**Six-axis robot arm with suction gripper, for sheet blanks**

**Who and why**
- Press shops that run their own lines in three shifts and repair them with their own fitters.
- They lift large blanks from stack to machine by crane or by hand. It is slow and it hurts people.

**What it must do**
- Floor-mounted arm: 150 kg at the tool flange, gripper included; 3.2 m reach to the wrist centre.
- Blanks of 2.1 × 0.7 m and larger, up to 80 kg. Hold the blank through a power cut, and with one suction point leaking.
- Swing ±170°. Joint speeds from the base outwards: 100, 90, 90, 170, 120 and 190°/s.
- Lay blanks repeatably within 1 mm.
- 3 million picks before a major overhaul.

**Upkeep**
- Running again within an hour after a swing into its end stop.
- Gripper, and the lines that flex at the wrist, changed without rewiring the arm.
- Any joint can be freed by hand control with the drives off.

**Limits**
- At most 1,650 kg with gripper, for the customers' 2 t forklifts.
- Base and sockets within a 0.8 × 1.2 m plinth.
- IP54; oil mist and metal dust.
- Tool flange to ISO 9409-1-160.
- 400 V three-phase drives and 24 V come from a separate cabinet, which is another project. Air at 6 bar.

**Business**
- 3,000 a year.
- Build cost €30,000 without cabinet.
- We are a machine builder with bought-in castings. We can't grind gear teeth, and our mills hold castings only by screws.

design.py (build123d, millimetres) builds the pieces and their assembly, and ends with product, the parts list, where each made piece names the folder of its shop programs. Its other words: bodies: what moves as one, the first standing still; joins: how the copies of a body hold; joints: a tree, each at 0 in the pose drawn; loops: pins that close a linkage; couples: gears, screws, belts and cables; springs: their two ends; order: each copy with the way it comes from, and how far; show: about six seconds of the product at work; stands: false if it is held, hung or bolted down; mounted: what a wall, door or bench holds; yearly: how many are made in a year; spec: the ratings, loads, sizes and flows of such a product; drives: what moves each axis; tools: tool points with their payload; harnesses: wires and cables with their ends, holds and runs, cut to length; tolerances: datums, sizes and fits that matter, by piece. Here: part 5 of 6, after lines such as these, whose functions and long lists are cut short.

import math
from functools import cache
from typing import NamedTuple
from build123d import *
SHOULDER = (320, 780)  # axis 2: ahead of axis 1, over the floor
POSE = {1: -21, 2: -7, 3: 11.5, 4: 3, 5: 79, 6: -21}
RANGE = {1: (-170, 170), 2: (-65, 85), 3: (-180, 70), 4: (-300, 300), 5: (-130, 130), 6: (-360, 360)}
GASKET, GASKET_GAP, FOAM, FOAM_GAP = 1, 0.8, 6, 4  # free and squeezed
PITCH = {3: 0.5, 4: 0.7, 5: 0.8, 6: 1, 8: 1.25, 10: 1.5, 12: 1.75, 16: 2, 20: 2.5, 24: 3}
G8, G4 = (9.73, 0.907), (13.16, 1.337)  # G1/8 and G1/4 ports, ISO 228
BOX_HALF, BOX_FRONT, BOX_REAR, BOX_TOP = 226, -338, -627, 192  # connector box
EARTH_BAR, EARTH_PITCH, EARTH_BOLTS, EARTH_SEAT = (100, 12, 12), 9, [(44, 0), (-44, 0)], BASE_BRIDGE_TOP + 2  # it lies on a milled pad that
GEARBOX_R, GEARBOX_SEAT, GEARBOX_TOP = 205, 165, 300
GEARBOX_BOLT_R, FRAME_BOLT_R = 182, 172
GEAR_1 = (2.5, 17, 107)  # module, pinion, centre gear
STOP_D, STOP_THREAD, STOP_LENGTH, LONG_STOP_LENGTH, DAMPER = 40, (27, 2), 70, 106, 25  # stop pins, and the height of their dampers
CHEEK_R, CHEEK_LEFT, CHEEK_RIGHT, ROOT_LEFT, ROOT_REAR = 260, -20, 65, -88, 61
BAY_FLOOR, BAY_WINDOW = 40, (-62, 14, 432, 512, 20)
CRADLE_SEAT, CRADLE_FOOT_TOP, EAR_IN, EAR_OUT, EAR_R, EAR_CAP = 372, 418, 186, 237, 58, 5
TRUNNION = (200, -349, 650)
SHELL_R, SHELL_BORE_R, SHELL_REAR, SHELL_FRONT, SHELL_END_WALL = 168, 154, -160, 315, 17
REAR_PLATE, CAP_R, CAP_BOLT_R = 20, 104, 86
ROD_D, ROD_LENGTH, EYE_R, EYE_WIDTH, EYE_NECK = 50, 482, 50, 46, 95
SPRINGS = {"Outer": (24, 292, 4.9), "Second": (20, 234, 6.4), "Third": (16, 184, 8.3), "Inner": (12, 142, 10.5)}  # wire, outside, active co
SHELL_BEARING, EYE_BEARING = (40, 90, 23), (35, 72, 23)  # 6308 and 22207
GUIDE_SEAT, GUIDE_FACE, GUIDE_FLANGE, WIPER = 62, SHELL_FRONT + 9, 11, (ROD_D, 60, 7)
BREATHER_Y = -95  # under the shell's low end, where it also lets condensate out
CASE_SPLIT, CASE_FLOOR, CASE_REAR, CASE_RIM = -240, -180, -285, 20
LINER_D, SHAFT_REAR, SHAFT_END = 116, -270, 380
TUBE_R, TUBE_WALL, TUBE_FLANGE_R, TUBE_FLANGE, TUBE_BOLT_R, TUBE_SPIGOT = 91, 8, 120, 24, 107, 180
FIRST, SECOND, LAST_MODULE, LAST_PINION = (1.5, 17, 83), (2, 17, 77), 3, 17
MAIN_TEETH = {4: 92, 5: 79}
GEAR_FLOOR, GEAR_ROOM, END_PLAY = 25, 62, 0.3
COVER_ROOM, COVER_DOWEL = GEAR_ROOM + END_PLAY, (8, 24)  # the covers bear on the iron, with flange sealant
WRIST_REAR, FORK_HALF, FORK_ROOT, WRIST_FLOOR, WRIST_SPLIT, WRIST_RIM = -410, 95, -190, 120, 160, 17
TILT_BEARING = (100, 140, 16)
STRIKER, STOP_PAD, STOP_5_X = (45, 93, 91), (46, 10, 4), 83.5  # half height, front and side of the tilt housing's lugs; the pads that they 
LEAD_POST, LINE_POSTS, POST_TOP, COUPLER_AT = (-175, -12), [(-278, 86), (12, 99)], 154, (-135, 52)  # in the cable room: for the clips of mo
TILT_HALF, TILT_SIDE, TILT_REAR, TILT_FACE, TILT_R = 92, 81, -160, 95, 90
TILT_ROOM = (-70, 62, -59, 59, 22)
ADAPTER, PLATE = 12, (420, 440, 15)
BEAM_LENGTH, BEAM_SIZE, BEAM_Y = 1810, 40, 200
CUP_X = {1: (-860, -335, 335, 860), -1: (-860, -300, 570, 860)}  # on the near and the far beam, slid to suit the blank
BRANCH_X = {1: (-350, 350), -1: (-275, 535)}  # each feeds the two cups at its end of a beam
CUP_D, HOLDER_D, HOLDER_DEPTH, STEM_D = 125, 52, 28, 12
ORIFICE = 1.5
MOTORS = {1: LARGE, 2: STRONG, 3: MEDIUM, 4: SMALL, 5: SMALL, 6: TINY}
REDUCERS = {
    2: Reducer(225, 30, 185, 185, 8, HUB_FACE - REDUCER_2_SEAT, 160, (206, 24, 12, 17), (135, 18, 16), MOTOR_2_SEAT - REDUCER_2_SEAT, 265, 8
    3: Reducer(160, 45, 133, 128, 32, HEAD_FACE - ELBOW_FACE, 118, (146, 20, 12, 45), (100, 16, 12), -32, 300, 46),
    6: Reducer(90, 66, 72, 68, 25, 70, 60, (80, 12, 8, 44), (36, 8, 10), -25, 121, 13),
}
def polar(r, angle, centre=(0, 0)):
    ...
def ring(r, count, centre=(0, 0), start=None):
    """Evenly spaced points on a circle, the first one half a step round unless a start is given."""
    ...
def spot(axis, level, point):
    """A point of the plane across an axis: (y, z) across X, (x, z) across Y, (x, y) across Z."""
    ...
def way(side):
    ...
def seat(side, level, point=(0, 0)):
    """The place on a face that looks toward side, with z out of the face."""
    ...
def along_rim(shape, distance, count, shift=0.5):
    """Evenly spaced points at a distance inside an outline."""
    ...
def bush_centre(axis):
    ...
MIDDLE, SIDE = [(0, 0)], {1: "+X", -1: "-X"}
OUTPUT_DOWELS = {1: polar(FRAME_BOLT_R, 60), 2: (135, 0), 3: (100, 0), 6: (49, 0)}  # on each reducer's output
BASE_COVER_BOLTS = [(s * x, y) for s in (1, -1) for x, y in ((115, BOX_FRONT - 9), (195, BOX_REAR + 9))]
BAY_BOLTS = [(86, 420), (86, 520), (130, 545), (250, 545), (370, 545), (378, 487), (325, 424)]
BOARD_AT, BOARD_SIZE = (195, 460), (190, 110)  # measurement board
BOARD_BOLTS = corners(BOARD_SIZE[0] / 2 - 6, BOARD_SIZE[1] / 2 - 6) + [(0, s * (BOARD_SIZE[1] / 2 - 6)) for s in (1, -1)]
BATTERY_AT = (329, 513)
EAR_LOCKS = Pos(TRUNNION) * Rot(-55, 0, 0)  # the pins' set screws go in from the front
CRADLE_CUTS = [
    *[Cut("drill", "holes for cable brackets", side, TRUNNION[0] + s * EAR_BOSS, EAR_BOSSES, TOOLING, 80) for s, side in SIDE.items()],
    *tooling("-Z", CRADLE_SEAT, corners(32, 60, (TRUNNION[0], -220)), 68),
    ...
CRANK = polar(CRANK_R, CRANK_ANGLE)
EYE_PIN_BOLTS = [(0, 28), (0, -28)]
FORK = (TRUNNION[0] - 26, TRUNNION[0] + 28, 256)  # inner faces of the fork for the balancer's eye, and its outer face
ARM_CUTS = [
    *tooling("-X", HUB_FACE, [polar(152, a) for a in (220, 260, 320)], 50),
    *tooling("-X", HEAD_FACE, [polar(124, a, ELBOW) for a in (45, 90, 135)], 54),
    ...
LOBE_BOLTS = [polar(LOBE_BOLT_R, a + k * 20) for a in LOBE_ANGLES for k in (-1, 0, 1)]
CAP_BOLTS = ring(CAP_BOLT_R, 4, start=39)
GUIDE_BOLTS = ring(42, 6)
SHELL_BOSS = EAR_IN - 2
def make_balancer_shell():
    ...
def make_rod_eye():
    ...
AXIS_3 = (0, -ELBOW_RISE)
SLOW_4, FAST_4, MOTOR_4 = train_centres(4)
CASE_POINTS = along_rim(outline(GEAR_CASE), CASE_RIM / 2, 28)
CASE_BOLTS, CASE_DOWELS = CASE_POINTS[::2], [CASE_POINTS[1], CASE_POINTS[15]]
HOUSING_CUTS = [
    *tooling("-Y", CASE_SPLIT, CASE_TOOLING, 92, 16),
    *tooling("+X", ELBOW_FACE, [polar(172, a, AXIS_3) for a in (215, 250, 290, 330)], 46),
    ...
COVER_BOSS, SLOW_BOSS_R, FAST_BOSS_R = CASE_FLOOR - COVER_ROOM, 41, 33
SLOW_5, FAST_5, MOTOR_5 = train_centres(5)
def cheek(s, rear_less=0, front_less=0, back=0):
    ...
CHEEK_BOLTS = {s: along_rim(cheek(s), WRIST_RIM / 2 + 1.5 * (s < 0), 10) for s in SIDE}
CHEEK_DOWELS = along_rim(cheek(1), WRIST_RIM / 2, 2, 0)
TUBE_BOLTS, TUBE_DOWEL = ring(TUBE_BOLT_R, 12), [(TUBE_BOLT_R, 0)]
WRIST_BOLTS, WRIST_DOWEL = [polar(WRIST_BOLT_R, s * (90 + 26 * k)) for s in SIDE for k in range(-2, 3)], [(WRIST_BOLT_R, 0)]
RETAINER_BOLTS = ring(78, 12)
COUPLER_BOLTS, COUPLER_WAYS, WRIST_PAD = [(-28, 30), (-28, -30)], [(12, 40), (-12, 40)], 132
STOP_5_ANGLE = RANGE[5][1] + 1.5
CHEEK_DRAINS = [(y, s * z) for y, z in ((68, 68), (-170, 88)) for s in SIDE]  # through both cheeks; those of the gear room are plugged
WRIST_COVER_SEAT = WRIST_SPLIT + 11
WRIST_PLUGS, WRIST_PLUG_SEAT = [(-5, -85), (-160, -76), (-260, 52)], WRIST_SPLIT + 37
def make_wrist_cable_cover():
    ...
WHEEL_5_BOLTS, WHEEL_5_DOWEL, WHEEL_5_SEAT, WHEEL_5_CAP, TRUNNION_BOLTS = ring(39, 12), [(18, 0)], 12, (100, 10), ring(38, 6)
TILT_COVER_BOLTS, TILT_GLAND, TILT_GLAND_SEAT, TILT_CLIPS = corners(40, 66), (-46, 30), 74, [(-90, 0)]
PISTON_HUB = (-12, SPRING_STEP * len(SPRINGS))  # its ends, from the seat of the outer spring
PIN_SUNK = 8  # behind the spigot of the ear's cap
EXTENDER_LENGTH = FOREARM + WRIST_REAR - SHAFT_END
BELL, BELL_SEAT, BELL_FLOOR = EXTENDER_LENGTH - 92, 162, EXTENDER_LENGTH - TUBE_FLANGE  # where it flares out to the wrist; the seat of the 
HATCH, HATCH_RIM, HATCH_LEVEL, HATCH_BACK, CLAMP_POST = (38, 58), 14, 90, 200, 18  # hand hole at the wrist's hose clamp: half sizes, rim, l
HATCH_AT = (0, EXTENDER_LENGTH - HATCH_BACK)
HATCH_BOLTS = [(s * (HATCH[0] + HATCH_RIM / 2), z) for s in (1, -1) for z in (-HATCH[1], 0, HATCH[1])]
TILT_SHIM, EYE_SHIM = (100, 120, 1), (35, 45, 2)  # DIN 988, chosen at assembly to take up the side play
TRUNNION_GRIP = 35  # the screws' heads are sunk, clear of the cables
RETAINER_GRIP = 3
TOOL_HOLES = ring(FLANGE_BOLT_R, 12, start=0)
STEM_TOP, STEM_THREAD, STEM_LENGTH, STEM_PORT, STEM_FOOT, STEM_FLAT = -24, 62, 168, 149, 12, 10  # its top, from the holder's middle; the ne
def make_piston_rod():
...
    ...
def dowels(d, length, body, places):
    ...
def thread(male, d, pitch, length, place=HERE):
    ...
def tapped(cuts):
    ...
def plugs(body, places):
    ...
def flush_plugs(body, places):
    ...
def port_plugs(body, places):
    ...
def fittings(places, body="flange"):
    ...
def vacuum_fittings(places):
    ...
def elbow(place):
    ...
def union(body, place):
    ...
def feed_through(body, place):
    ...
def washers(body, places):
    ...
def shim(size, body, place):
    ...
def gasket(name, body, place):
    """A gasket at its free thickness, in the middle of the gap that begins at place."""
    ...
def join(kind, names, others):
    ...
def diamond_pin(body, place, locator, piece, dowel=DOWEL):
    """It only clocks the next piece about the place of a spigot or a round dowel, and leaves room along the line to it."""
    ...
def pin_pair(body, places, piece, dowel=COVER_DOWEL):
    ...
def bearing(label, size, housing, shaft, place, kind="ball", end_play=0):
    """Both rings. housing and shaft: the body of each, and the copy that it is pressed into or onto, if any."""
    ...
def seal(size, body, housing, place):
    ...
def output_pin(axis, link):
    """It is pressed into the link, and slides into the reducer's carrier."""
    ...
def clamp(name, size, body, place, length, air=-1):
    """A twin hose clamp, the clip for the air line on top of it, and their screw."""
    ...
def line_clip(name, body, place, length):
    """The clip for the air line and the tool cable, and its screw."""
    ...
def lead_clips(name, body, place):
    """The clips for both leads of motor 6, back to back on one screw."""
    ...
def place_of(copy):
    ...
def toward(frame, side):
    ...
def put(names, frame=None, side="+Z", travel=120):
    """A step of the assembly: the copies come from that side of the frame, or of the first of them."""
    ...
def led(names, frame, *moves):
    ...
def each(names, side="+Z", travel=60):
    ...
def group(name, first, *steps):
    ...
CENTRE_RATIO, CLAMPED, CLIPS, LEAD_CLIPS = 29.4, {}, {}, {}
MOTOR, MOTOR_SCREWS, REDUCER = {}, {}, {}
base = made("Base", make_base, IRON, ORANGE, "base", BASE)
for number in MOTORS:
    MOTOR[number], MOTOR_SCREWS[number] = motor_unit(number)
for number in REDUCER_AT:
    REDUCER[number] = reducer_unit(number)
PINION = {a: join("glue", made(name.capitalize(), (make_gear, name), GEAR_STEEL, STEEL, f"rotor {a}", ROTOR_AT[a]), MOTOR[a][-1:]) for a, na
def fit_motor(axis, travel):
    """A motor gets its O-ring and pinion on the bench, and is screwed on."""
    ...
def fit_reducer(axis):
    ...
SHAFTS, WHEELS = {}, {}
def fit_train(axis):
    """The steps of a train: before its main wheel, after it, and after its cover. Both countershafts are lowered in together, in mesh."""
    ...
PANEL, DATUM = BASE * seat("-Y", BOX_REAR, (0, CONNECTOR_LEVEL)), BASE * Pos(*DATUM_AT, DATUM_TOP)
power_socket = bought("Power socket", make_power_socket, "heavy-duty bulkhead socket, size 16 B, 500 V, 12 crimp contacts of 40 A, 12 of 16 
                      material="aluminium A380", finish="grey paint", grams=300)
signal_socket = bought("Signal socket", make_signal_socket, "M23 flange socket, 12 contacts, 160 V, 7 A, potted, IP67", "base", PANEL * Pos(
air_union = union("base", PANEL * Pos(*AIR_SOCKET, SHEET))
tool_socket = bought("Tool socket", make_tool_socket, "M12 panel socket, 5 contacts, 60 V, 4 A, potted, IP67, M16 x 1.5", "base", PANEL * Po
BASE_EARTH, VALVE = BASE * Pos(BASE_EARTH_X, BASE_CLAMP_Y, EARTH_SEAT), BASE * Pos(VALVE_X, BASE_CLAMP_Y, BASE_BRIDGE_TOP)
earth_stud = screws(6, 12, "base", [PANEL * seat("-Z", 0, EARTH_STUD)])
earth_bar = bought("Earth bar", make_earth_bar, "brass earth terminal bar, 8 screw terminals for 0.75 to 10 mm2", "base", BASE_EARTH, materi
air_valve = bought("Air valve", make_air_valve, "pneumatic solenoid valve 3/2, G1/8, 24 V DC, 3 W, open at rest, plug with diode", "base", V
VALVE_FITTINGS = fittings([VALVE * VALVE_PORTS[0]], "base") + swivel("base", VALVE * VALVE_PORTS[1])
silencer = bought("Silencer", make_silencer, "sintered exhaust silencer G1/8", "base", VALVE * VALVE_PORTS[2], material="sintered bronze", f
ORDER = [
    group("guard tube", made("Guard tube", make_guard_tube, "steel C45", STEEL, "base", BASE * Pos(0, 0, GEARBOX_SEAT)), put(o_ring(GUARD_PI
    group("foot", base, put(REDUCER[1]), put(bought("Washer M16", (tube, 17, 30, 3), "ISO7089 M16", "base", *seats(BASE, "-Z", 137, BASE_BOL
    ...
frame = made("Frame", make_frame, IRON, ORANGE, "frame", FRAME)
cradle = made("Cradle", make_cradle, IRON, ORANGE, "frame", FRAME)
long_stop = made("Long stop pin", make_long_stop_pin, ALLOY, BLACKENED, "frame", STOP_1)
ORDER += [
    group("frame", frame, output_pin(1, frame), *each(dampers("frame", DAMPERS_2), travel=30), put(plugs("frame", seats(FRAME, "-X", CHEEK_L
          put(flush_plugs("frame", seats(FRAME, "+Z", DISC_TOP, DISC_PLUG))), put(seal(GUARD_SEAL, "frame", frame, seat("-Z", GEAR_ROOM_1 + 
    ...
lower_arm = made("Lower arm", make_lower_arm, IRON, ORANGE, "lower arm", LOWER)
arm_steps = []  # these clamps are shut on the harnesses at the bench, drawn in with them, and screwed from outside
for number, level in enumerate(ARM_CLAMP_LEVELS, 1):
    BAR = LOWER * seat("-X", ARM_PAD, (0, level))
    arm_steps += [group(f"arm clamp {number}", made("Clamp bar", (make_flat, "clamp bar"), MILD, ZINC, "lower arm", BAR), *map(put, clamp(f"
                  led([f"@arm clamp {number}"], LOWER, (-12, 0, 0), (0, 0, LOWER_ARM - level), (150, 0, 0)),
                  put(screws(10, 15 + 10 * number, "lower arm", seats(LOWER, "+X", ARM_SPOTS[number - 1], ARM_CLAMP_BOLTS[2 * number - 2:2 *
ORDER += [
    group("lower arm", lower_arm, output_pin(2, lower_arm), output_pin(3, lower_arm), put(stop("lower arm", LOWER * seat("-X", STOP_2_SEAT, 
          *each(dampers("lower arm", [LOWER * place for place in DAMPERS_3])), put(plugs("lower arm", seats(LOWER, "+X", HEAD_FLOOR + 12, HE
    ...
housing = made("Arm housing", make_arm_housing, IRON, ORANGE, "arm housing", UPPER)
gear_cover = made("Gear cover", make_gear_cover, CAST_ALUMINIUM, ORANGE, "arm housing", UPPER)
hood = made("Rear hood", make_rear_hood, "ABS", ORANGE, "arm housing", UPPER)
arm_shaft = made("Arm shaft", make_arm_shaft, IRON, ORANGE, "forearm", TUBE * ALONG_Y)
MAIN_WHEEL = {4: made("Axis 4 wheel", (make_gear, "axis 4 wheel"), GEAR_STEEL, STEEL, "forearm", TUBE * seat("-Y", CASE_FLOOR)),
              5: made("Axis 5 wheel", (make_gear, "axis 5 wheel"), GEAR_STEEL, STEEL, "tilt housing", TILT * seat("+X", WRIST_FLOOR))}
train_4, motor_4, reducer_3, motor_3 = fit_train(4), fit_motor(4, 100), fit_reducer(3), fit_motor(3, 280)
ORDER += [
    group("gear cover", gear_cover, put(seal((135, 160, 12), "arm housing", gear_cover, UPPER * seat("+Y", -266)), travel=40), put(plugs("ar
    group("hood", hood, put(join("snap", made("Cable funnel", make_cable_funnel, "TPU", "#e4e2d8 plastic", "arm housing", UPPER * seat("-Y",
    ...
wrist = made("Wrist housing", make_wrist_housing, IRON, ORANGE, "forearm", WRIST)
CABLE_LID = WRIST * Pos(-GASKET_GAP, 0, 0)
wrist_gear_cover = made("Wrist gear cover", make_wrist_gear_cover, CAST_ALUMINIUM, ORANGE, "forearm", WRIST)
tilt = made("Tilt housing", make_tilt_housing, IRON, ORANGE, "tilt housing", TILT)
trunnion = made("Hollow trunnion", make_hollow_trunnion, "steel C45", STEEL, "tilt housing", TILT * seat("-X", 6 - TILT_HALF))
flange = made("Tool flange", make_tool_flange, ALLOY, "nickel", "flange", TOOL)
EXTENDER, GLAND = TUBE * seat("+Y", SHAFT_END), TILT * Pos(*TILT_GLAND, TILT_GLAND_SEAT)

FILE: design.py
gland = bought("Hose gland", (make_gland, 25, 29, 28, TOOL_LINE), "cable gland M25x1.5 with a two-hole insert, IP66", "tilt housing", GLAND, material="PA6", finish=BLACK, grams=16, threads=[thread(True, 25, 1.5, 8)])
COUPLER, TILT_CLIP = WRIST * seat("-X", -WRIST_FLOOR, COUPLER_AT), TILT * seat("+X", TILT_ROOM[0], TILT_CLIPS[0])
wrist_union, wrist_socket = [fit("forearm", COUPLER * seat("+X", 0, point)) for fit, point in zip((union, feed_through), COUPLER_WAYS)]
train_5 = fit_train(5)
STOP_PADS = [WRIST * Rot(t * STOP_5_ANGLE, 0, 0) * seat(side, t * (STRIKER[0] + STOP_PAD[2]), (s * (STOP_5_X + STOP_PAD[1] / 2), STRIKER[1] - STOP_PAD[0] / 2)) for s in SIDE for side, t in (("-Z", 1), ("+Z", -1))]
ORDER += [
    group("tilt housing", tilt, put(screws(5, 16, "tilt housing", seats(TILT, "-X", 5 - TILT_SIDE, TILT_CLIPS))), *each(lead_clips("tilt clip", "tilt housing", TILT_CLIP), travel=20),
          put(bought("Nut M5", (make_nut, 5, 8, 4.7), "ISO4032 M5", "tilt housing", TILT_CLIP * Pos(0, 0, 2 * CLIP_EYE)), travel=20),
          *fit_reducer(6), *fit_motor(6, 280), group("flange", flange, output_pin(6, flange)), put(["@flange"], TOOL), put(screws(10, 35, "flange", seats(TOOL, "+Z", -19, ring(*REDUCERS[6].out_bolts[:2]))))),
    group("wrist", wrist, *each(join("glue", made("Stop pad", make_stop_pad, "phenolic laminate", BLACK, "forearm", *STOP_PADS), wrist), travel=30),
          put(port_plugs("forearm", seats(WRIST, "+X", WRIST_FLOOR, CHEEK_DRAINS))),
          *fit_motor(5, 340), *train_5[0], put(["@tilt housing"], WRIST, "+Y", 320),
          *[step for s, hub in ((1, MAIN_WHEEL[5]), (-1, trunnion)) for step in (
              put(seal((100, 120, 8), "forearm", wrist, WRIST * seat(SIDE[s], s * (FORK_HALF + 0.5)))),
              put(bearing("sealed crossed roller bearing RB10016", TILT_BEARING, ("forearm", None), ("tilt housing", hub), WRIST * seat(SIDE[s], s * (WRIST_FLOOR - TILT_BEARING[2])))),
              put(made("Bearing retainer", make_bearing_retainer, "steel C45", STEEL, "forearm", WRIST * seat(SIDE[s], s * WRIST_FLOOR))),
              put(screws(5, 12, "forearm", seats(WRIST, SIDE[s], s * (WRIST_FLOOR + RETAINER_GRIP), RETAINER_BOLTS))))],
          diamond_pin("tilt housing", *seats(TILT, "+X", TILT_HALF - 6, [*WHEEL_5_DOWEL, *MIDDLE]), tilt),
          put(MAIN_WHEEL[5]), put(screws(12, 70, "tilt housing", seats(TILT, "+X", WRIST_FLOOR + WHEEL_5_SEAT, WHEEL_5_BOLTS))),
          put(join("press", bought("Sealing cap", make_sealing_cap, "sealing end cap {} x {}, nitrile on steel".format(*WHEEL_5_CAP), "tilt housing", TILT * seat("+X", WRIST_FLOOR + 36 - WHEEL_5_CAP[1]),
                                   material="rubber NBR", finish="black rubber", grams=60), MAIN_WHEEL[5])),
          put(shim(TILT_SHIM, "tilt housing", TILT * seat("-X", -WRIST_FLOOR))), put(trunnion), put(screws(8, 50, "tilt housing", seats(TILT, "-X", 6 - TILT_HALF - TRUNNION_GRIP, TRUNNION_BOLTS))),
          *train_5[1], *pin_pair("forearm", seats(WRIST, "+X", WRIST_SPLIT, CHEEK_DOWELS), wrist),
          put(wrist_gear_cover, WRIST, "+X"), put(screws(6, 25, "forearm", seats(WRIST, "+X", WRIST_COVER_SEAT, CHEEK_BOLTS[1]), True)),
          put(plugs("forearm", seats(WRIST, "+X", WRIST_PLUG_SEAT, WRIST_PLUGS))),
          train_5[2], put(flush_plugs("forearm", seats(WRIST, "-X", -WRIST_FLOOR, [bush_centre(5)]))),
          *each(lead_clips("post", "forearm", WRIST * seat("-X", -POST_TOP, LEAD_POST) * Rot(0, 0, 180))), put(screws(5, 12, "forearm", seats(WRIST, "-X", -POST_TOP - 2 * CLIP_EYE, [LEAD_POST]))),
          *[put(names) for name, point in zip(("rear post", "front post"), LINE_POSTS) for names in line_clip(name, "forearm", WRIST * seat("-X", -POST_TOP, point) * Rot(0, 0, 90), 16)],
          group("coupler", made("Coupler angle", (make_strip, "coupler angle"), MILD, ZINC, "forearm", COUPLER), put(wrist_union + wrist_socket)),
          put(["@coupler"], COUPLER), put(screws(6, 16, "forearm", seats(COUPLER, "+Z", SHEET, COUPLER_BOLTS))),
          diamond_pin("forearm", *seats(WRIST, "-Y", WRIST_REAR, [*WRIST_DOWEL, *MIDDLE]), wrist), put(made("Arm extender", make_arm_extender, IRON, ORANGE, "forearm", EXTENDER), side="-Z"),
          put(screws(12, 45, "forearm", seats(EXTENDER, "-Z", BELL_FLOOR, WRIST_BOLTS)), travel=EXTENDER_LENGTH + 40),  # through the tube, with a long key
          *map(put, clamp("wrist", "wrist", "forearm", EXTENDER * seat("-X", CLAMP_POST, HATCH_AT), 40, air=1))),
    diamond_pin("forearm", *seats(TUBE, "+Y", SHAFT_END, [*TUBE_DOWEL, *MIDDLE]), arm_shaft), put(["@wrist"], WRIST, "+Y"),
    *[led(screws(12, 45, "forearm", [TUBE * seat("+Y", SHAFT_END + TUBE_FLANGE, (x, z))], True), TUBE, (0, 60, 0), (x, 0, z)) for x, z in TUBE_BOLTS], put(gland),
]

# Balancer
shell = made("Balancer shell", make_balancer_shell, IRON, ORANGE, "balancer", SHELL)
rod = made("Piston rod", make_piston_rod, ALLOY, "chrome", "piston", SHELL * seat("+Y", PISTON_AT + PISTON_HUB[1]))
piston = made("Piston", make_piston, "steel C45", BLACKENED, "piston", SHELL * seat("+Y", PISTON_AT))
eye = made("Rod eye", make_rod_eye, IRON, ORANGE, "piston", EYE)
eye_pin = made("Eye pin", make_eye_pin, ALLOY, ORANGE, "lower arm", LOWER * seat("+X", FORK[2], CRANK))
trunnion_pins = made("Trunnion pin", make_trunnion_pin, ALLOY, ORANGE, "frame", *[seat(SIDE[-s], TRUNNION[0] + s * (EAR_OUT - PIN_SUNK), TRUNNION[1:]) for s in SIDE])
springs = [made(f"{which} spring", (make_spring, which), "spring steel", BLACKENED, "balancer", SHELL * seat("+Y", PISTON_AT + spring_seat(which)))[0] for which in SPRINGS]
PLATE_AT = SHELL * seat("-Y", SHELL_REAR)
guide_ring = made("Guide ring", make_guide_ring, "acetal (POM)", BLACK, "balancer", SHELL * seat("+Y", GUIDE_FACE))
wiper = bought("Rod wiper", (make_seal, *WIPER), "rod wiper seal {}x{}x{}, metal case, NBR lip".format(*WIPER), "balancer", SHELL * seat("+Y", GUIDE_FACE + GUIDE_FLANGE - WIPER[2]), material="rubber NBR", finish="black rubber", grams=14)
ORDER += [
    group("piston", rod, put(piston, side="-Z"), put(bought("Piston nut", (make_nut, 30, 46, 24), "self-locking hexagon nut M30x2", "piston", SHELL * seat("-Y", PISTON_AT + PISTON_HUB[0]), material="steel C45", finish=ZINC, grams=220, threads=[thread(False, 30, 2, 24, Pos(0, 0, 24))]))),
    group("eye", eye, put(bearing("spherical roller bearing 22207", EYE_BEARING, ("piston", eye), ("lower arm", eye_pin), EYE * seat("-X", 11.5))),
          *[step for s, outside in ((1, 65), (-1, 72)) for step in (put(seal((45, outside, 8), "piston", eye, EYE * seat(SIDE[-s], s * EYE_WIDTH / 2)), side="-Z"),
                                                                    put(made("Eye spacer", make_eye_spacer, "steel C45", STEEL, "lower arm", EYE * seat(SIDE[s], s * 11.5))))],
          put(shim(EYE_SHIM, "lower arm", EYE * seat("+X", 25.9)))),
    group("balancer", shell, put(guide_ring), put(screws(8, 40, "balancer", seats(SHELL, "+Y", GUIDE_FACE + GUIDE_FLANGE, GUIDE_BOLTS))),  # only snug, and locked: the ring bears no thrust
          put(join("press", wiper, guide_ring)),
          put(bought("Breather", make_silencer, "sintered breather filter G1/8", "balancer", SHELL * seat("-Z", -SHELL_R - 5, (0, BREATHER_Y)), material="sintered bronze", finish="brass", grams=9, threads=[thread(True, *G8, 6)])),
          put(springs, side="-Z", travel=480), put(["@piston"], SHELL, "-Y", 620), put(["@eye"], SHELL, "+Y"),  # a press holds the piston in until the eye is pinned
          put(made("Rear plate", make_rear_plate, "structural steel S355", ORANGE, "balancer", PLATE_AT)), put(screws(10, 35, "balancer", seats(PLATE_AT, "+Z", REAR_PLATE, LOBE_BOLTS[::3] + LOBE_BOLTS[2::3]), True)),
          put(bought("Shear screw", (make_shear_screw, 10, 35), "shear-off screw M10x35, 8.8, cone head", "balancer", *seats(PLATE_AT, "+Z", REAR_PLATE, LOBE_BOLTS[1::3]), material="steel C45", finish=ORANGE, grams=28,
                     threads=[thread(True, 10, PITCH[10], 35 - REAR_PLATE, Pos(0, 0, -REAR_PLATE))])),  # they hold the plate against the springs, and are drilled out only under the press
          *[put(bearing("sealed ball bearing 6308", SHELL_BEARING, ("balancer", shell), ("frame", [pin]), SHELL * seat(SIDE[s], s * (SHELL_BOSS - SHELL_BEARING[2])))) for s, pin in zip(SIDE, trunnion_pins)]),
    led(["@balancer"], SHELL, (0, -20, 20), (0, -120, 0), (0, 0, 300)), *each(trunnion_pins, "-Z", 90), put(eye_pin), put(screws(6, 20, "lower arm", seats(place_of(eye_pin[0]), "+Z", 10, EYE_PIN_BOLTS), True)),
    put(bought("Set screw M10x35", (make_set_screw, 10, 35), "ISO4026 M10x35", "frame", *seats(EAR_LOCKS, "+Z", EAR_R - 1, CRADLE_CUTS[-1].at), finish=ORANGE)),
    *each(join("press", made("Ear cap", make_ear_cap, ALUMINIUM, ORANGE, "frame", *[seat(SIDE[s], TRUNNION[0] + s * EAR_OUT, TRUNNION[1:]) for s in SIDE]), cradle), travel=20),
    put(made("Balancer cap", make_balancer_cap, IRON, ORANGE, "balancer", PLATE_AT * Pos(0, 0, REAR_PLATE))), put(screws(10, 25, "balancer", seats(PLATE_AT, "+Z", REAR_PLATE + 9, CAP_BOLTS), True)),
]

# Boards and battery in the frame's bay
BAY_AT, BAY_COVER = seat("+X", BAY_FLOOR), seat("+X", ROOT_LEFT - FOAM_GAP - SHEET)
MEASURE_BOARD, BRAKE_BOARD = BAY_AT * Pos(*BOARD_AT, -STANDOFF) * FLIP, BAY_COVER * Pos(*BRAKE_BOARD_AT, SHEET + STANDOFF)
BATTERY = BAY_AT * Pos(*BATTERY_AT) * FLIP


def fit_board(name, size, bolts, place):
    posts = bought("Standoff", make_standoff, "brass board spacer M4, 8 high, with stud", "frame", *seats(place, "+Z", -STANDOFF, bolts), material="brass C360", finish="brass", grams=3,
                   threads=[thread(True, 4, PITCH[4], SHEET), thread(False, 4, PITCH[4], 6, Pos(0, 0, STANDOFF))])
    return [put(posts, travel=160), put(made(name, (make_board, size, bolts), "FR4", "green", "frame", place), travel=160), put(screws(4, 6, "frame", seats(place, "+Z", 1.6, bolts)), travel=160)]


battery = bought("Battery pack", make_battery, "lithium primary battery pack 7.2 V, 6 Ah, with fuse, diode and lead", "frame", BATTERY, material="ABS", finish="blue plastic", grams=130)
grommet = bought("Grommet", make_grommet, "split cable entry grommet 76 x 80, four ways", "frame", FRAME, material="rubber EPDM", finish="black rubber", grams=80)
ORDER += [put(join("press", grommet, frame), side="-Y", travel=20), *fit_board("Measurement board", BOARD_SIZE, BOARD_BOLTS, MEASURE_BOARD), *arm_steps, put(battery, travel=160),
          put(screws(4, 12, "frame", seats(BATTERY, "+Z", 3, [(31, 0), (-31, 0)])), travel=160)]

# Gripper
PLATE_LOW = ADAPTER + PLATE[2]
BEAM_LEVEL = PLATE_LOW + BEAM_SIZE / 2
RAILS = {s: TOOL * Rot(0, 0, 90 - 90 * s) * Pos(0, BEAM_Y, BEAM_LEVEL) for s in SIDE}
EJECTOR = TOOL * Pos(EJECTOR_X, 0, ADAPTER) * Rot(0, 180, 0)
BEAMS, CUP_FITTINGS, BRANCH_FITTINGS = {}, {}, {}


def slot_nuts(size, places):
    return bought(f"Slot nut M{size}", (make_slot_nut, size), f"T-slot nut for profile, slot 8, M{size}, steel", "flange", *places, material=MILD, finish=ZINC, grams=13, threads=[thread(False, size, PITCH[size], 7.6, Pos(0, 0, 1.2))])


def block_ports(name, place):
    return [place * seat(*port[:3]) for port in BLOCKS[name].ports]


def facing(x):
    """Which way along its beam the fitting of a cup looks."""
    return 1 if (x > 0) == (abs(x) < 400) else -1


def fit_cup(s, x, holder):
    """A stem gets its nut, fitting and cup on the bench, and is screwed into the holder until the cups are level."""
    stem, name = holder * Pos(0, STEM_TOP, HOLDER_DEPTH / 2) * ALONG_Y * Rot(0, 0, 90 + 90 * s * facing(x)), f"cup {len(CUP_FITTINGS) + 1}"
    CUP_FITTINGS[s, x], = bought("Flow restrictor", (make_air_fitting, ORIFICE), f"push-in vacuum fitting G1/8, 8 mm tube, with a fixed {ORIFICE} mm orifice", "flange", stem * seat("+X", STEM_FLAT, (0, STEM_PORT)),
                                 material="brass C360", finish=BLACK, grams=18, threads=[thread(True, *G8, 6)])
    nut = bought("Lock nut M12", (make_nut, STEM_D, 18, 6), "ISO4035 M12", "flange", stem * Pos(0, 0, HOLDER_FLAT - STEM_TOP))
    cup = bought("Suction cup", make_suction_cup, "vacuum suction cup 125 mm, flat, nitrile, G1/4 male, 410 N", "flange", stem * Pos(0, 0, STEM_LENGTH), material="rubber NBR", finish="#4a4d4a plastic", grams=130, threads=[thread(True, *G4, 9)])
    return group(name, made("Cup stem", make_cup_stem, "free-cutting steel 11SMnPb30", ZINC, "flange", stem), put(nut, side="-Z"), put([CUP_FITTINGS[s, x]]), put(cup)), put([f"@{name}"], TOOL)


def fit_block(name, finish, place, joints):
    """With its slot nuts, which slide in from the beam's end."""
    block = BLOCKS[name]
    nuts = slot_nuts(6, seats(place, "+Z", -SLOT_LIP, block.bolts))
    return nuts, [put(made(name.capitalize(), (make_block, name), ALUMINIUM, finish, "flange", place)), put(screws(6, block.height + 11, "flange", seats(place, "+Z", block.height, block.bolts))), *each(joints, travel=15)]


MANIFOLD = RAILS[1] * Pos(-60, 0, BEAM_SIZE / 2)
MANIFOLD_FITTINGS = vacuum_fittings(block_ports("manifold", MANIFOLD))
for s, rail in RAILS.items():
    BEAMS[s] = made("Gripper beam", make_gripper_beam, "aluminium 6063-T6", "aluminium", "flange", rail)
    blocks = [fit_block("manifold", "dark grey paint", MANIFOLD, MANIFOLD_FITTINGS)] if s > 0 else []
    for x in BRANCH_X[s]:
        branch = rail * Pos(s * x, 0, BEAM_SIZE / 2)
        under, *ends = block_ports("branch block", branch)
        BRANCH_FITTINGS[s, x] = elbow(under * Rot(0, 0, 90 - 90 * s * facing(x))) + vacuum_fittings(ends[::1 if s * x > 0 else -1])  # to the inner cup, to the outer cup, from the manifold
        blocks.append(fit_block("branch block", RED, branch, BRANCH_FITTINGS[s, x]))
    holders = [rail * seat("+Y", BEAM_SIZE / 2, (s * x, 0)) * Rot(0, 0, 180) for x in CUP_X[s]]
    nuts = slot_nuts(6, [place for holder in holders for place in seats(holder, "+Z", -SLOT_LIP, HOLDER_BOLTS)]) + slot_nuts(8, seats(rail, "-Z", SLOT_LIP - BEAM_SIZE / 2, [(x, 0) for x, _ in BEAM_BOLTS[:3]]))
    ORDER.append(group(
        f"rail {SIDE[s]}", BEAMS[s], put(nuts + [nut for more, _ in blocks for nut in more], rail, "+X", BEAM_LENGTH), *[step for _, steps in blocks for step in steps],
        put(made("Cup holder", make_cup_holder, ALUMINIUM, "dark grey paint", "flange", *holders)), put(screws(6, 30, "flange", [place for holder in holders for place in seats(holder, "+Z", HOLDER_GRIP, HOLDER_BOLTS)])),
        *[step for x, holder in zip(CUP_X[s], holders) for step in fit_cup(s, x, holder)],
        *each(join("press", bought("Beam cap", make_beam_cap, "end cap for profile 40 x 40", "flange", *[rail * seat(SIDE[t], t * BEAM_LENGTH / 2) for t in SIDE], material="PA6", finish="grey plastic", grams=6), BEAMS[s]))))
ejector = bought("Ejector", make_ejector, "compact vacuum ejector with silencer, non-return valve, blow-off valve and vacuum switch, G1/8, 6 bar, 1.5 mm nozzle, 24 V DC, M12 plug",
                 "flange", EJECTOR, material=ALUMINIUM, finish="aluminium", grams=560, threads=[thread(False, *G8, 8, port) for port in EJECTOR_PORTS])
EJECTOR_FITTINGS = vacuum_fittings([EJECTOR * EJECTOR_PORTS[0]]) + fittings([EJECTOR * EJECTOR_PORTS[1]])
PLATE_FITTINGS = elbow(TOOL * seat("-Z", ADAPTER, *PLATE_PORT) * Rot(0, 0, 130)) + fittings(seats(TOOL, "+Z", PLATE_LOW, PLATE_PORT))
plate_socket = feed_through("flange", TOOL * seat("-Z", ADAPTER, PLATE_SOCKET))
ORDER += [
    group("gripper", made("Gripper plate", (make_flat, "gripper plate"), ALUMINIUM, "aluminium", "flange", TOOL * Pos(0, 0, ADAPTER)),
          put(ejector), put(screws(6, 20, "flange", seats(EJECTOR, "+Z", EJECTOR_FOOT, EJECTOR_BOLTS))), *each(EJECTOR_FITTINGS + PLATE_FITTINGS, travel=30), put(plate_socket, travel=40),
          *[put([f"@rail {side}"], TOOL) for side in SIDE.values()], put(screws(8, 25, "flange", seats(TOOL, "-Z", ADAPTER + 1, BEAM_BOLTS))),
          *map(put, line_clip("plate clip", "flange", TOOL * seat("-Z", ADAPTER, PLATE_CLIP) * Rot(0, 0, 220), 16))),
    put(join("press", dowels(12, 36, "flange", seats(TOOL, "+Z", -18, TOOL_HOLES[:1])), flange)), put(made("Gripper adapter", make_gripper_adapter, ALUMINIUM, "aluminium", "flange", TOOL)),
    put(["@gripper"], TOOL), put(washers("flange", seats(TOOL, "+Z", PLATE_LOW, TOOL_HOLES[1::2]))), put(screws(12, 45, "flange", seats(TOOL, "+Z", PLATE_LOW + 2.5, TOOL_HOLES[1::2]))),
]

# The covers close over the harnesses
bay_cover = made("Bay cover", (make_flat, "bay cover"), MILD, ORANGE, "frame", BAY_COVER)
HATCH_SEAT = EXTENDER * seat("-X", -HATCH_LEVEL, HATCH_AT)

ORDER += [
    group("bay cover", bay_cover, *fit_board("Brake release board", BRAKE_BOARD_SIZE, BRAKE_BOARD_BOLTS, BRAKE_BOARD),
          put(join("glue", made("Button skin", (make_gasket, "button skin"), "rubber NBR", "black rubber", "frame", BAY_COVER * Pos(0, 0, -GASKET)), bay_cover), side="-Z"),
          put(join("glue", made("Warning plate", (make_flat, "warning plate"), ALUMINIUM, "#e8b820 paint", "frame", BAY_COVER * Pos(0, 0, -FLATS["warning plate"].thickness)), bay_cover), side="-Z")),
    put(gasket("bay gasket", "frame", seat("+X", ROOT_LEFT - FOAM_GAP)), side="-Z"),
    put(bought("Spacer ring", (tube, 6.4, 9.5, FOAM_GAP), "steel spacer 6.4 x 9.5 x 4", "frame", *seats(FRAME, "-X", ROOT_LEFT, BAY_BOLTS), material=MILD, finish=ZINC, grams=1.2)),
    put(["@bay cover"], FRAME, "-X"), put(screws(6, 20, "frame", seats(FRAME, "-X", ROOT_LEFT - FOAM_GAP - SHEET, BAY_BOLTS), True)),
    put(made("Base cover", (make_strip, "base cover"), "galvanised steel DX51D", ZINC, "base", BASE * Pos(0, (BOX_FRONT + BOX_REAR) / 2, BOX_TOP)), travel=40), put(screws(6, 12, "base", seats(BASE, "+Z", BOX_TOP + 2, BASE_COVER_BOLTS)), travel=30),
    put(gasket("hatch gasket", "forearm", HATCH_SEAT)), put(made("Hatch cover", (make_flat, "hatch cover"), MILD, ORANGE, "forearm", HATCH_SEAT * Pos(0, 0, GASKET_GAP))),
    put(screws(5, 12, "forearm", seats(HATCH_SEAT, "+Z", GASKET_GAP + 3, HATCH_BOLTS), True)),
    put(gasket("wrist cable gasket", "forearm", CABLE_LID * seat("+X", -WRIST_SPLIT)), side="-Z"),
    put(made("Wrist cable cover", make_wrist_cable_cover, CAST_ALUMINIUM, ORANGE, "forearm", CABLE_LID), side="-X"), put(screws(6, 25, "forearm", seats(CABLE_LID, "-X", -WRIST_COVER_SEAT, CHEEK_BOLTS[-1]), True)),
    put(gasket("tilt gasket", "tilt housing", TILT * seat("-Y", TILT_REAR))),
    put(made("Tilt cover", (make_flat, "tilt cover"), MILD, ORANGE, "tilt housing", TILT * seat("-Y", TILT_REAR - GASKET_GAP))), put(screws(5, 12, "tilt housing", seats(TILT, "-Y", TILT_REAR - GASKET_GAP - 3, TILT_COVER_BOLTS), True)),
]

# ---------------------------------------------------------------- joints and drives

TRAIN_RATIO = FIRST[2] / FIRST[1] * SECOND[2] / SECOND[1]
RATIO = {1: CENTRE_RATIO * GEAR_1[2] / GEAR_1[1], **{a: unit.ratio for a, unit in REDUCERS.items()}, **{a: TRAIN_RATIO * teeth / LAST_PINION for a, teeth in MAIN_TEETH.items()}}
EFFICIENCY = {1: 0.85, 2: 0.88, 3: 0.88, 4: 0.94, 5: 0.94, 6: 0.85}
LINKS = ["base", "frame", "lower arm", "arm housing", "forearm", "tilt housing", "flange"]
AXES = {1: Pos(0, 0, GEARBOX_TOP - 50), 2: seat("-X", 100, SHOULDER), 3: UPPER * seat("-X", 180, AXIS_3), 4: UPPER * seat("+Y", 70), 5: WRIST * seat("-X", 0), 6: TILT * seat("+Y", 130)}


def hinge(name, on, moves, place, **more):
    return {"name": name, "type": "hinge", "on": on, "moves": moves, "at": place.position, "axis": toward(place, "+Z"), **more}


def couple(follows, drive, ratio, follower, driver, **more):
    return {"follows": follows, "drive": drive, "ratio": ratio, "between": [follower, driver], **more}


JOINTS = [
    *[hinge(f"axis {a}", LINKS[a - 1], LINKS[a], place, range=[end - POSE[a] for end in RANGE[a]]) for a, place in AXES.items()],
    hinge("centre gear", "frame", "centre gear", AXES[1]),
    *[hinge(f"{speed} shaft {a}", CARRIES_MOTOR[a], f"{speed} shaft {a}", place_of(shaft[0]) * Pos(0, 0, GEAR_ROOM / 2)) for (speed, a), shaft in SHAFTS.items()],
    *[hinge(f"rotor {a}", CARRIES_MOTOR[a], f"rotor {a}", place * Pos(0, 0, -8)) for a, place in MOTOR_AT.items()],
    hinge("balancer swing", "frame", "balancer", SHELL * seat("+X", 0), range=[-16, 25]),
    {"name": "balancer stroke", "type": "slide", "on": "balancer", "moves": "piston", "at": (SHELL * Pos(0, SHELL_FRONT, 0)).position, "axis": toward(SHELL, "+Y"), "range": [-6, 240]},
]
COUPLES = [
    couple("centre gear", "axis 1", -CENTRE_RATIO, REDUCER[1][2], REDUCER[1][1], unit=True),
    couple("rotor 1", "centre gear", GEAR_1[2] / GEAR_1[1], PINION[1][0], REDUCER[1][2]),
    *[couple(f"rotor {a}", f"axis {a}", RATIO[a] * (-1 if a == 2 else 1), REDUCER[a][2], REDUCER[a][1], unit=True) for a in REDUCERS],
    *[link for a, teeth in MAIN_TEETH.items() for link in (
        couple(f"slow shaft {a}", f"axis {a}", teeth / LAST_PINION, SHAFTS["slow", a][0], MAIN_WHEEL[a][0]),
        couple(f"fast shaft {a}", f"slow shaft {a}", -SECOND[2] / SECOND[1], SHAFTS["fast", a][0], WHEELS["slow", a][0]),
        couple(f"rotor {a}", f"fast shaft {a}", -FIRST[2] / FIRST[1], PINION[a][0], WHEELS["fast", a][0]))],
]
for name, planned in {  # threads between made pieces
    "Stop pin": [thread(True, *STOP_THREAD, 30, Pos(0, 0, -4))],
    "Arm housing": tapped([c for c in HOUSING_CUTS if c.name == "stop pin"]),
    "Lower arm": tapped([c for c in ARM_CUTS if c.name == "stop pin"]),
    "Piston rod": [thread(True, 27, 2, 32, Pos(0, 0, ROD_LENGTH + 36)), thread(True, 30, 2, 26, Pos(0, 0, -34))],
    "Rod eye": [thread(False, 27, 2, 40, seat("-Y", -EYE_NECK))],
    "Cup stem": [thread(True, STEM_D, PITCH[STEM_D], STEM_THREAD - 3, Pos(0, 0, STEM_THREAD - 3))],
    "Cup holder": tapped(HOLDER_CUTS[-1:]),
}.items():
    PIECES[name]["threads"] = planned


def dowelled(side, level, face, register, points, position=0.05):
    """The drawing's limits for dowel holes: from a point of the joint face, and from one of the bore that is cut with them."""
    return {"datums": [spot(side, level, face), register], "features": [{"at": spot(side, level - 5 * sum(way(side)), point), "position": position} for point in points]}


CASE_LAND, CHEEK_LAND = CASE_POINTS[11], along_rim(cheek(1), WRIST_RIM / 2, 10, 0)[1]
TOLERANCES = {
    "Arm housing": dowelled("-Y", CASE_SPLIT, CASE_LAND, spot("Y", CASE_FLOOR + 7, FAST_4), CASE_DOWELS),
    "Gear cover": dowelled("+Y", CASE_SPLIT, CASE_LAND, spot("Y", COVER_BOSS - 7, FAST_4), CASE_DOWELS),
    "Wrist housing": dowelled("+X", WRIST_SPLIT, CHEEK_LAND, spot("X", WRIST_FLOOR - 7, FAST_5), CHEEK_DOWELS),
    "Wrist gear cover": dowelled("-X", WRIST_SPLIT, CHEEK_LAND, spot("X", WRIST_FLOOR + COVER_ROOM + 7, FAST_5), CHEEK_DOWELS),
    "Frame": dowelled("-Z", GEARBOX_TOP, polar(FRAME_BOLT_R, 70), (0, 0, GEARBOX_TOP + 3), [OUTPUT_DOWELS[1]], 0.1),
}


# ---------------------------------------------------------------- harnesses
# The cabinet holds the six drives, the 24 V supplies, and the stop circuit, whose two contactors cut the drives and drop the brakes.
# 400 V, three phases from each drive, by the power socket and the power harness: motors 1 and 3 18 A, 2 20.1 A, 4 and 5 8 A, 6 4.2 A; the drives
#   allow 2.5 times that for seconds. The socket's leading earth contact feeds the earth bar on the base, and from there each motor, by the earth
#   contact of its plug, and the connector plate have a wire of their own. All wires of this harness are insulated for 600 V.
# 24 V, 0.13 A, fused at 1 A, by the power socket: AIR_OFF shuts the air valve in the base, for service.
# 24 V, 0.2 A, fused at 1 A, by the tool socket and the tool cable: BLOW_OFF works the ejector's valve, and its vacuum switch answers on HELD.
# 24 V, 3.2 A, fused at 4 A, for the brakes, by the power socket: RELEASE (the controller's brake contactor) and BRAKE_24V (the buttons) go to J1 of the
#   brake release board, and J2 feeds each brake through the power harness. A button works only while the enabling button is held too.
#   With the cabinet dead, a 24 V battery plugged into the power socket feeds BRAKE_24V.
# 24 V, 0.5 A, fused at 1 A, and RS-485, by the signal socket, go to J1 of the measurement board. J2 to J7 excite and read the resolver and the
#   thermistor of motors 1 to 6, each by a screened cable of the signal harness. Each screen is earthed on the frame by the board.
# 7.2 V, 1 mA: with the cabinet off, the battery on J8 feeds the processor, and the resolvers in pulses, so that the turns are counted for eight months.

BRAKE_AMPS = {1: 0.65, 2: 0.65, 3: 0.6, 4: 0.45, 5: 0.45, 6: 0.35}
MOTOR_MM2 = {1: 4, 2: 4, 3: 4, 4: 1.5, 5: 1.5, 6: 0.75}


def via(frame, *points):
    return [(frame * Pos(p)).position for p in points]


def clamped(name, s):
    copy, size, place = CLAMPED[name]
    _, pitch, height = CLAMPS[size]
    return {"by": copy, "at": (place * Pos(s * pitch / 2, 0, height / 2)).position, "along": toward(place, "+Y")}


def breakout(frame, point, along):
    return {"at": (frame * Pos(point)).position, "along": toward(frame, along).normalized()}


def entry(name):
    return {"by": grommet[0], **breakout(FRAME, spot("Y", GROMMET_Y, GROMMET_WAYS[name][1]), "+Y")}


def plug(copy, by, place, **more):
    out = toward(place, "+Z")
    return {"on": copy, "by": by, "at": place.position, "out": out, "row": out.cross(more["exit"]) if "exit" in more else toward(place, "+X"), **more}


def motor_plugs(which, kinds):
    """All are sealed; those inside the wrist are angled."""
    angled = {5: {"exit": toward(WRIST, "-Y")}, 6: {"exit": toward(TILT, "-X")}}
    return {f"motor {a}": plug(MOTOR[a][motor.sockets != "side"], kind, MOTOR_AT[a] * motor_sockets(motor)[which], **angled.get(a, {})) for (a, motor), kind in zip(MOTORS.items(), kinds)}


def covered(cover, *stops):
    return {"via": list(stops), "cover": cover}


def riser(s):
    """From the base up through axis 1. The wires lie loose and greased in a soft braid, so that each twists by itself. s: 1 for power, -1 for data."""
    return covered("braid", "base", 945, *via(BASE, (-20 * s, -150, 50), (-20 * s, -35, 75)), (-20 * s, 0, 200), (-20 * s, -4, 380), "frame")


def trunk(s, *start):
    """A hose from the frame to the rear of the arm. Through axis 4 the wires lie loose in braid, as in axis 1."""
    return [
        covered("conduit 23", *start, (190 - 10 * s, 95 + 16 * s, 468), (280 - 10 * s, 170 + 18 * s, 455), (326, 250 + 20 * s, 500), "shoulder"),
        covered("conduit 23", "shoulder", 1015 - 15 * s, (335, 290 + 20 * s, 720), *via(LOWER, (335, 20 * s - 10, 100), (325, 20 * s, 350), (350, 20 * s, 620)), "arm 1"),
        covered("conduit 23", "arm 1", 303, "arm 2"),
        covered("conduit 23", "arm 2", 880, *via(LOWER, (355, 55 + 22 * s, 1190)), *via(UPPER, (345, 190 + 25 * s, -95), (300, 240 + 22 * s, 10), (205, 262 + 20 * s, 108)), "elbow"),
        covered("braid", "rear", 1630 + 10 * s, *via(UPPER, (-150 - 14 * s, -290, -200), (-100 - 10 * s, -350, -155 + 8 * s), (-35 - 10 * s, -345, -80 + 6 * s), (-12 * s, -260, -30), (-12 * s, 400, -40)), "wrist"),
    ]


def clipped(copy):
    return {"by": copy, **breakout(place_of(copy), spot("Y", 0, clip_loop(copy.rpartition("-")[0])), "+Y")}


def over_axis_5(s, length):
    """A lead of motor 6, from its clip in the cable room half round the axis and through the trunnion to its clip in the tilt housing."""
    r = 72 + 7 * s
    return ("post", length, *via(WRIST, (-166, -60, -0.85 * r), (-170, 20, -r), (-174, r, -10), (-168, 40, 14 + 6 * s), (-128, 4, 8 * s)), *via(TILT, (-66, -25, -10 * s)), "tilt clip",
            95 + 5 * s, *via(TILT, (-56, -135, -16 * s)), "motor 6")


RISER_CLAMPS, TRUNK_CLAMPS = {"base": 1, "frame": 1}, {"shoulder": 1, "arm 1": 1, "arm 2": 1, "elbow": 1, "flank": 1, "rear": -1, "wrist": 1}  # the side that takes the power hose


def clamps(s, sides):
    return {name: clamped(name, s * side) for name, side in sides.items()}


def motor_wires(a):
    """The plugs' contacts are 1, 2, earth, 4, 5 and 6: the third leads, and is bonded to the shell."""
    size, amps = f"{MOTOR_MM2[a]} mm2 flex 600 V", MOTORS[a].amps
    phases = [[f"{phase}{a}", f"socket.{3 * a - 2 + k}", f"motor {a}.{pin}", f"{size} {colour}", amps] for k, (phase, pin, colour) in enumerate(zip("UVW", (1, 2, 6), ("brown", "black", "grey")))]
    return [*phases, ["PE", f"earth bar.{a}", f"motor {a}.3", f"{size} green-yellow"],
            [f"BRAKE{a}", f"brakes.{a}", f"motor {a}.4", "0.5 mm2 flex 600 V red", BRAKE_AMPS[a]], ["BRAKE_0V", f"brakes.{a + 6}", f"motor {a}.5", "0.5 mm2 flex 600 V blue", BRAKE_AMPS[a]]]


POWER_HARNESS = {
    "name": "Power", "after": battery[0],
    "ends": {"socket": plug(power_socket[0], "ferrule", PANEL * seat("-Z", -12, POWER_SOCKET), pitch=2.5), "earth contact": plug(power_socket[0], "ferrule", PANEL * Pos(37, 0, 0) * seat("-Z", -12, POWER_SOCKET)),
             "earth stud": plug(earth_stud[0], "ring M6", PANEL * Pos(*EARTH_STUD) * Rot(-90, 0, 90)), "valve": plug(air_valve[0], "screw", VALVE * VALVE_LEAD, pitch=2.5),
             "earth bar": plug(earth_bar[0], "ferrule", BASE_EARTH * seat("-Y", -EARTH_BAR[1] / 2, (0, EARTH_BAR[2] / 2)), pitch=EARTH_PITCH),
             "release": {"board": "Brake release board-1", "ref": "J1"}, "brakes": {"board": "Brake release board-1", "ref": "J2"}, **motor_plugs(0, ["M23 6"] * 3 + ["M17 6"] * 2 + ["M12 power 6"])},
    "holds": {**clamps(1, RISER_CLAMPS | TRUNK_CLAMPS), **{name: clipped(pair[0]) for name, pair in LEAD_CLIPS.items()},
              "box": breakout(BASE, (-5, -490, 70), (-1, 3, 0)), "hose": breakout(FRAME, (-26, -8, 678), (1, 0, 5)), "cheek": clamped("cheek", 1),
              "entry": entry("brakes"), "bay": breakout(FRAME, (-42, 120, 468), "+Y"), "root": breakout(FRAME, (-110, 190, 600), (-1, 1, 0)),
              "side": breakout(UPPER, (-175, 285, 100), (-1, -1, -2)), "under": breakout(UPPER, (-185, 260, -90), (0, -1, -3))},
    "runs": [
        ["socket", 145, "box"], ["earth contact", 170, "box"], ["earth stud", 235, "box"], ["earth bar", 155, "box"], ["valve", 155, *via(BASE, (-58, -400, 66)), "box"], ["box", 95, "base"], riser(1), ["frame", 60, "hose"],
        *trunk(1, "hose", 345, (25, 12, 742), (86, 55, 715), (90, 96, 645), "cheek", 515, (110, 100, 500)),
        covered("sleeve", "frame", 390, (-60, -4, 672), (-92, 10, 620), (-60, 8, 500), "entry", 51, "bay"), ["bay", 180, "release"], ["bay", 150, "brakes"],
        covered("sleeve", "frame", 310, (-36, 20, 682), (-58, 110, 660), "root"), covered("sleeve", "root", 175, (-150, 205, 650), "motor 1"), covered("sleeve", "root", 370, (-220, 265, 560), (-335, 325, 545), "motor 2"),
        covered("sleeve", "elbow", 215, "side"), covered("sleeve", "side", 170, "motor 4"), covered("sleeve", "side", 110, "flank", 106, "under"), covered("sleeve", "under", 185, "motor 3"),
        covered("conduit 14", "under", 535, *via(UPPER, (-195, 160, -200), (-195, 0, -215)), "rear"),
        covered("sleeve", "wrist", 410, *via(WRIST, (-15, -430, -16), (-50, -375, -14), (-125, -356, -12)), "motor 5"),
        covered("sleeve", "wrist", 520, *via(WRIST, (-8, -430, -26), (-50, -375, -20), (-120, -356, -16), (-160, -310, -24)), *over_axis_5(1, 490)),
    ],
    "wires": [*[wire for a in MOTORS for wire in motor_wires(a)], ["PE", "earth bar.7", "earth stud.1", "4 mm2 600 V green-yellow"], ["PE", "earth contact.1", "earth bar.8", "6 mm2 flex 600 V green-yellow"],
              ["AIR_OFF", "socket.23", "valve.1", "0.5 mm2 flex 600 V red", 0.13], ["VALVE_0V", "socket.24", "valve.2", "0.5 mm2 flex 600 V blue", 0.13],
              *[[net, f"socket.{18 + pin}", f"release.{pin}", f"0.75 mm2 flex 600 V {colour}", amps] for pin, (net, colour, amps) in
                enumerate((("BRAKE_24V", "red", 3.2), ("RELEASE", "orange", 3.2), ("BRAKE_0V", "blue", 1.6), ("BRAKE_0V", "blue", 1.6)), 1)]],
}


def screened(kind, d, start, end, nets, amps):
    colours = ("white", "brown", "green", "yellow", "grey", "pink", "blue", "red")
    cores = [[net, str(pin), str(pin), colour, amps] for pin, (net, colour) in enumerate([*zip(nets, colours), ("SCREEN", "screen")], 1)]
    return {"kind": f"{kind} screened robot cable", "d": d, "from": start, "to": end, "cores": cores}


DATA_CABLE = {
    "name": "Data", "after": battery[0], "ends": {"socket": plug(signal_socket[0], "solder", PANEL * seat("-Z", -12, SIGNAL_SOCKET), pitch=3), "J1": {"board": "Measurement board-1", "ref": "J1"}},
    "holds": {**clamps(-1, RISER_CLAMPS), "entry": entry("data")}, "runs": [["socket", 250, "base"], riser(-1), ["frame", 365, (26, 12, 670), (34, 42, 625), (26, 18, 510), (0, 18, 455), "entry", 175, "J1"]],
    "cables": [screened("2x2x0.25", 5.4, "socket", "J1", ["+24V", "GND", "DATA_A", "DATA_B"], 0.5)],
}
SIGNAL_HARNESS = {
    "name": "Signal", "after": "Standoff-1",
    "ends": {**{f"J{k}": {"board": "Measurement board-1", "ref": f"J{k}"} for k in range(2, 8)}, **motor_plugs(1, ["M12 12"] * 6)},
    "holds": {**clamps(-1, TRUNK_CLAMPS), **{name: clipped(pair[1]) for name, pair in LEAD_CLIPS.items()},
              "entry": entry("hose"), "side entry": entry("motors"), "bay": breakout(FRAME, (-16, 126, 480), "+Y"), "root": breakout(FRAME, (-85, 200, 590), (-1, 1, 0)),
              "side": breakout(UPPER, (-170, 240, 115), (-1, -1, -2)), "under": breakout(UPPER, (-160, 230, -90), (0, -1, -3))},
    "runs": [
        *[["bay", length, f"J{k}"] for k, length in enumerate((122, 163, 115, 160, 120, 165), 2)], ["bay", 57, "entry"], *trunk(-1, "entry", 580, (8, 20, 483), (50, 2, 490), (95, 20, 495)),
        covered("sleeve", "bay", 65, "side entry", 310, (-50, 25, 530), (-48, 65, 590), "root"), ["root", 220, (-125, 215, 645), "motor 1"], ["root", 355, (-220, 270, 585), (-335, 295, 580), "motor 2"],
        covered("sleeve", "elbow", 210, "side"), ["side", 170, "motor 4"], covered("conduit 13", "side", 120, "flank", 96, "under"), ["under", 210, "motor 3"],
        covered("conduit 13", "under", 510, *via(UPPER, (-168, 150, -200), (-165, 0, -215)), "rear"),
        ["wrist", 412, *via(WRIST, (-15, -430, 14), (-50, -372, 14), (-125, -356, 12)), "motor 5"],
        covered("sleeve", "wrist", 552, *via(WRIST, (-8, -430, 24), (-50, -372, 20), (-125, -356, 20), (-160, -300, 40)), *over_axis_5(-1, 470)),
    ],
    "cables": [screened("4x2x0.14", 5.5, f"J{a + 1}", f"motor {a}", ["EXC", "GND", f"SIN{a}", "MID", f"COS{a}", "MID", f"PTC{a}", "GND"], 0.05) for a in MOTORS],
}
BATTERY_LEAD = {
    "name": "Battery", "after": battery[0], "ends": {"pack": plug(battery[0], "lead", BATTERY * seat("+Y", 15, (0, 40))), "board": {"board": "Measurement board-1", "ref": "J8"}},
    "runs": [["pack", 125, "board"]], "wires": [["BAT", "pack.1", "board.1", "AWG24 red", 0.05], ["GND", "pack.2", "board.2", "AWG24 black", 0.05]],
}


def hose_end(fitting):
    return plug(fitting, "fitting", place_of(fitting) * (ELBOW_MOUTH if fitting.startswith("Elbow") else Pos(0, 0, 21)))


def hose(name, start, end, *run, colour="white", **holds):
    """An air hose between two fittings."""
    ends = {key: hose_end(copy) if isinstance(copy, str) else copy for key, copy in (("a", start), ("b", end))}
    return {"name": name, "ends": ends, "holds": holds, "runs": [["a", *run, "b"]], "cables": [{"kind": f"{colour} PU hose", "d": 8, "from": "a", "to": "b"}]}


VACUUM_LENGTHS = {1: [(200, 160, 300, 200), (325, 160, 300, 200)], -1: [(460, 175, 375, 200), (670, 175, 106, 200)]}  # at each branch: from the manifold, to the inner cup, to the tie, on to the outer cup


def branch_hoses(s, k):
    """From the manifold to a branch block, and from there to its two cups."""
    x, end, name = BRANCH_X[s][k], 2 * k - 1, f"{'near' if s > 0 else 'far'} {'right' if k else 'left'}"
    (under, onward, inlet), (inner, outer), (feed, loop, tied, drop) = BRANCH_FITTINGS[s, x], CUP_X[s][2 * k:2 * k + 2][::end], VACUUM_LENGTHS[s][k]
    tie = {"tie": BEAMS[s][0], **breakout(TOOL, (end * 680, s * (BEAM_Y - 11), PLATE_LOW + BEAM_SIZE + 4.2), "+X")}
    return [hose(f"Vacuum {name}", MANIFOLD_FITTINGS[3 - 2 * k + (s < 0)], inlet, feed, colour="red"), hose(f"Inner cup {name}", under, CUP_FITTINGS[s, inner], loop),
            hose(f"Outer cup {name}", onward, CUP_FITTINGS[s, outer], tied, "tie", drop, tie=tie)]


def tool_cable(start, end):
    return {"kind": "5x0.14 robot cable", "from": start, "to": end,
            "cores": [["TOOL_24V", "1", "1", "brown", 0.1], ["BLOW_OFF", "2", "2", "white", 0.1], ["TOOL_0V", "3", "3", "blue", 0.2], ["HELD", "4", "4", "black", 0.02]]}

def through(copies, by, level, **more):
    """The end on one side of a union or a feed-through."""
    return plug(copies[0], by, place_of(copies[0]) * seat("+Z" if level > 0 else "-Z", level), **more)


# Air at 6 bar goes from the union in the connector plate through the valve, the arm and the gripper plate to the ejector, which draws on
# the cups through the manifold and the branch blocks. The valve is open at rest, so in a power cut the tank ahead of the base feeds the ejector for about 3 minutes. If the air fails, the ejector's non-return valve
# keeps the vacuum in tight cups only, and its switch stops the robot. The blank is let go by blowing off. Hose and tool cable part at the coupler in the wrist and at
# the gripper plate, so the gripper and the wrist unplug, and the loop over axes 5 and 6 is renewed by itself.
LOOP_CLIPS = ("front post", "plate clip")
AIR_LINE = {
    "name": "Air line", "after": battery[0],
    "ends": {"valve": hose_end(VALVE_FITTINGS[1]), "socket": plug(tool_socket[0], "solder", PANEL * seat("-Z", SHEET - 13, TOOL_SOCKET), pitch=2.5),
             "union": through(wrist_union, "fitting", UNION_ENDS[0]), "coupler": through(wrist_socket, "M12 5", FEED_ENDS[0])},
    "holds": {**{name: clipped(copy) for name, copy in CLIPS.items() if name not in LOOP_CLIPS}, "cheek": clamped("cheek", -1), "meeting": breakout(BASE, (-135, -285, 55), (1, 3, 0))},
    "runs": [
        ["valve", 85, "meeting"], ["socket", 350, *via(BASE, (-145, -420, 100)), "meeting"],
        ["meeting", 880, *via(BASE, (-90, -200, 55), (-10, -70, 80)), (0, -25, 200), (-4, 10, 380), (-12, 2, 490), "frame",
         200, (48, 38, 675), "cheek", 540, (115, 62, 515), (200, 75, 490), (320, 150, 450), (352, 235, 500), "shoulder",
         1000, (355, 265, 720), *via(LOWER, (345, -50, 100), (315, -42, 350), (322, -20, 620)), "arm 1", 303, "arm 2",
         900, *via(LOWER, (335, 15, 1190)), *via(UPPER, (345, 140, -85), (315, 205, 25), (215, 245, 135)), "elbow",
         345, *via(UPPER, (-130, 250, 160)), "flank",
         640, *via(UPPER, (-200, 225, -100), (-215, 130, -205), (-195, 0, -235)), "rear",
         1695, *via(UPPER, (-180, -300, -210), (-130, -365, -150), (-50, -360, -55), (0, -260, 0), (0, 400, 5)), "wrist",
         455, *via(WRIST, (-22, -440, 0), (-45, -380, 0), (-95, -357, 0), (-150, -354, 35)), "rear post"],
        ["rear post", 130, "union"], ["rear post", 80, "coupler"],
    ],
    "cables": [{"kind": "black PU hose", "d": 8, "from": "valve", "to": "union"}, tool_cable("socket", "coupler")],
}
WRIST_LOOP = {
    "name": "Wrist loop", "after": "@gripper",
    "ends": {"union": through(wrist_union, "fitting", UNION_ENDS[1]), "coupler": through(wrist_socket, "M12 5", FEED_ENDS[1]), "plate": hose_end(PLATE_FITTINGS[0]),
             "socket": through(plate_socket, "M12 5", FEED_ENDS[1], exit=toward(TOOL * Rot(0, 0, -25), "-Y"), fitted_in_place=True)},  # an angled plug with screw terminals, put on behind the gland
    "holds": {**{name: clipped(CLIPS[name]) for name in LOOP_CLIPS}, "gland": {"by": gland[0], **breakout(GLAND, (0, 0, 20), "+Z")}},
    "runs": [
        ["union", 160, "front post"], ["coupler", 105, "front post"],
        ["front post", 545, *via(WRIST, (-160, 90, 45), (-155, 85, -50), (-152, 0, -90), (-165, -55, -35), (-135, -15, 0)), *via(TILT, (-66, 15, 5), (-52, 28, 45)), "gland"],
        covered("spiral", "gland", 880, *via(TILT, (-60, 10, 175), (-140, -30, 250), (-270, -20, 260)), *via(TOOL, (-310, -310, -120), (-255, -240, -20)), "plate clip"),
        ["plate clip", 86, "plate"], ["plate clip", 118, "socket"],
    ],
    "cables": [{"kind": "black PU hose", "d": 8, "from": "union", "to": "plate"}, tool_cable("coupler", "socket")],
}
EJECTOR_LEAD = {
    "name": "Ejector lead", "ends": {"socket": through(plate_socket, "M12 5", FEED_ENDS[0]), "ejector": plug(ejector[0], "M12 5", EJECTOR * EJECTOR_SOCKET)},
    "runs": [["socket", 335, *via(TOOL, (-85, -45, 110), (10, -25, 85), (110, -5, 98)), "ejector"]], "cables": [tool_cable("socket", "ejector")],
}
HARNESSES = [
    POWER_HARNESS, DATA_CABLE, SIGNAL_HARNESS, BATTERY_LEAD, *[line for s in SIDE for k in (0, 1) for line in branch_hoses(s, k)],
    hose("Vacuum feed", EJECTOR_FITTINGS[0], MANIFOLD_FITTINGS[0], 300, colour="red"),
    hose("Air inlet", through(air_union, "fitting", UNION_ENDS[0]), VALVE_FITTINGS[0], 185, colour="black"), AIR_LINE, WRIST_LOOP, EJECTOR_LEAD,
    hose("Air supply", EJECTOR_FITTINGS[1], PLATE_FITTINGS[1], 335, *via(TOOL, (105, -45, 82), (-70, -78, 92)), colour="black"),
]
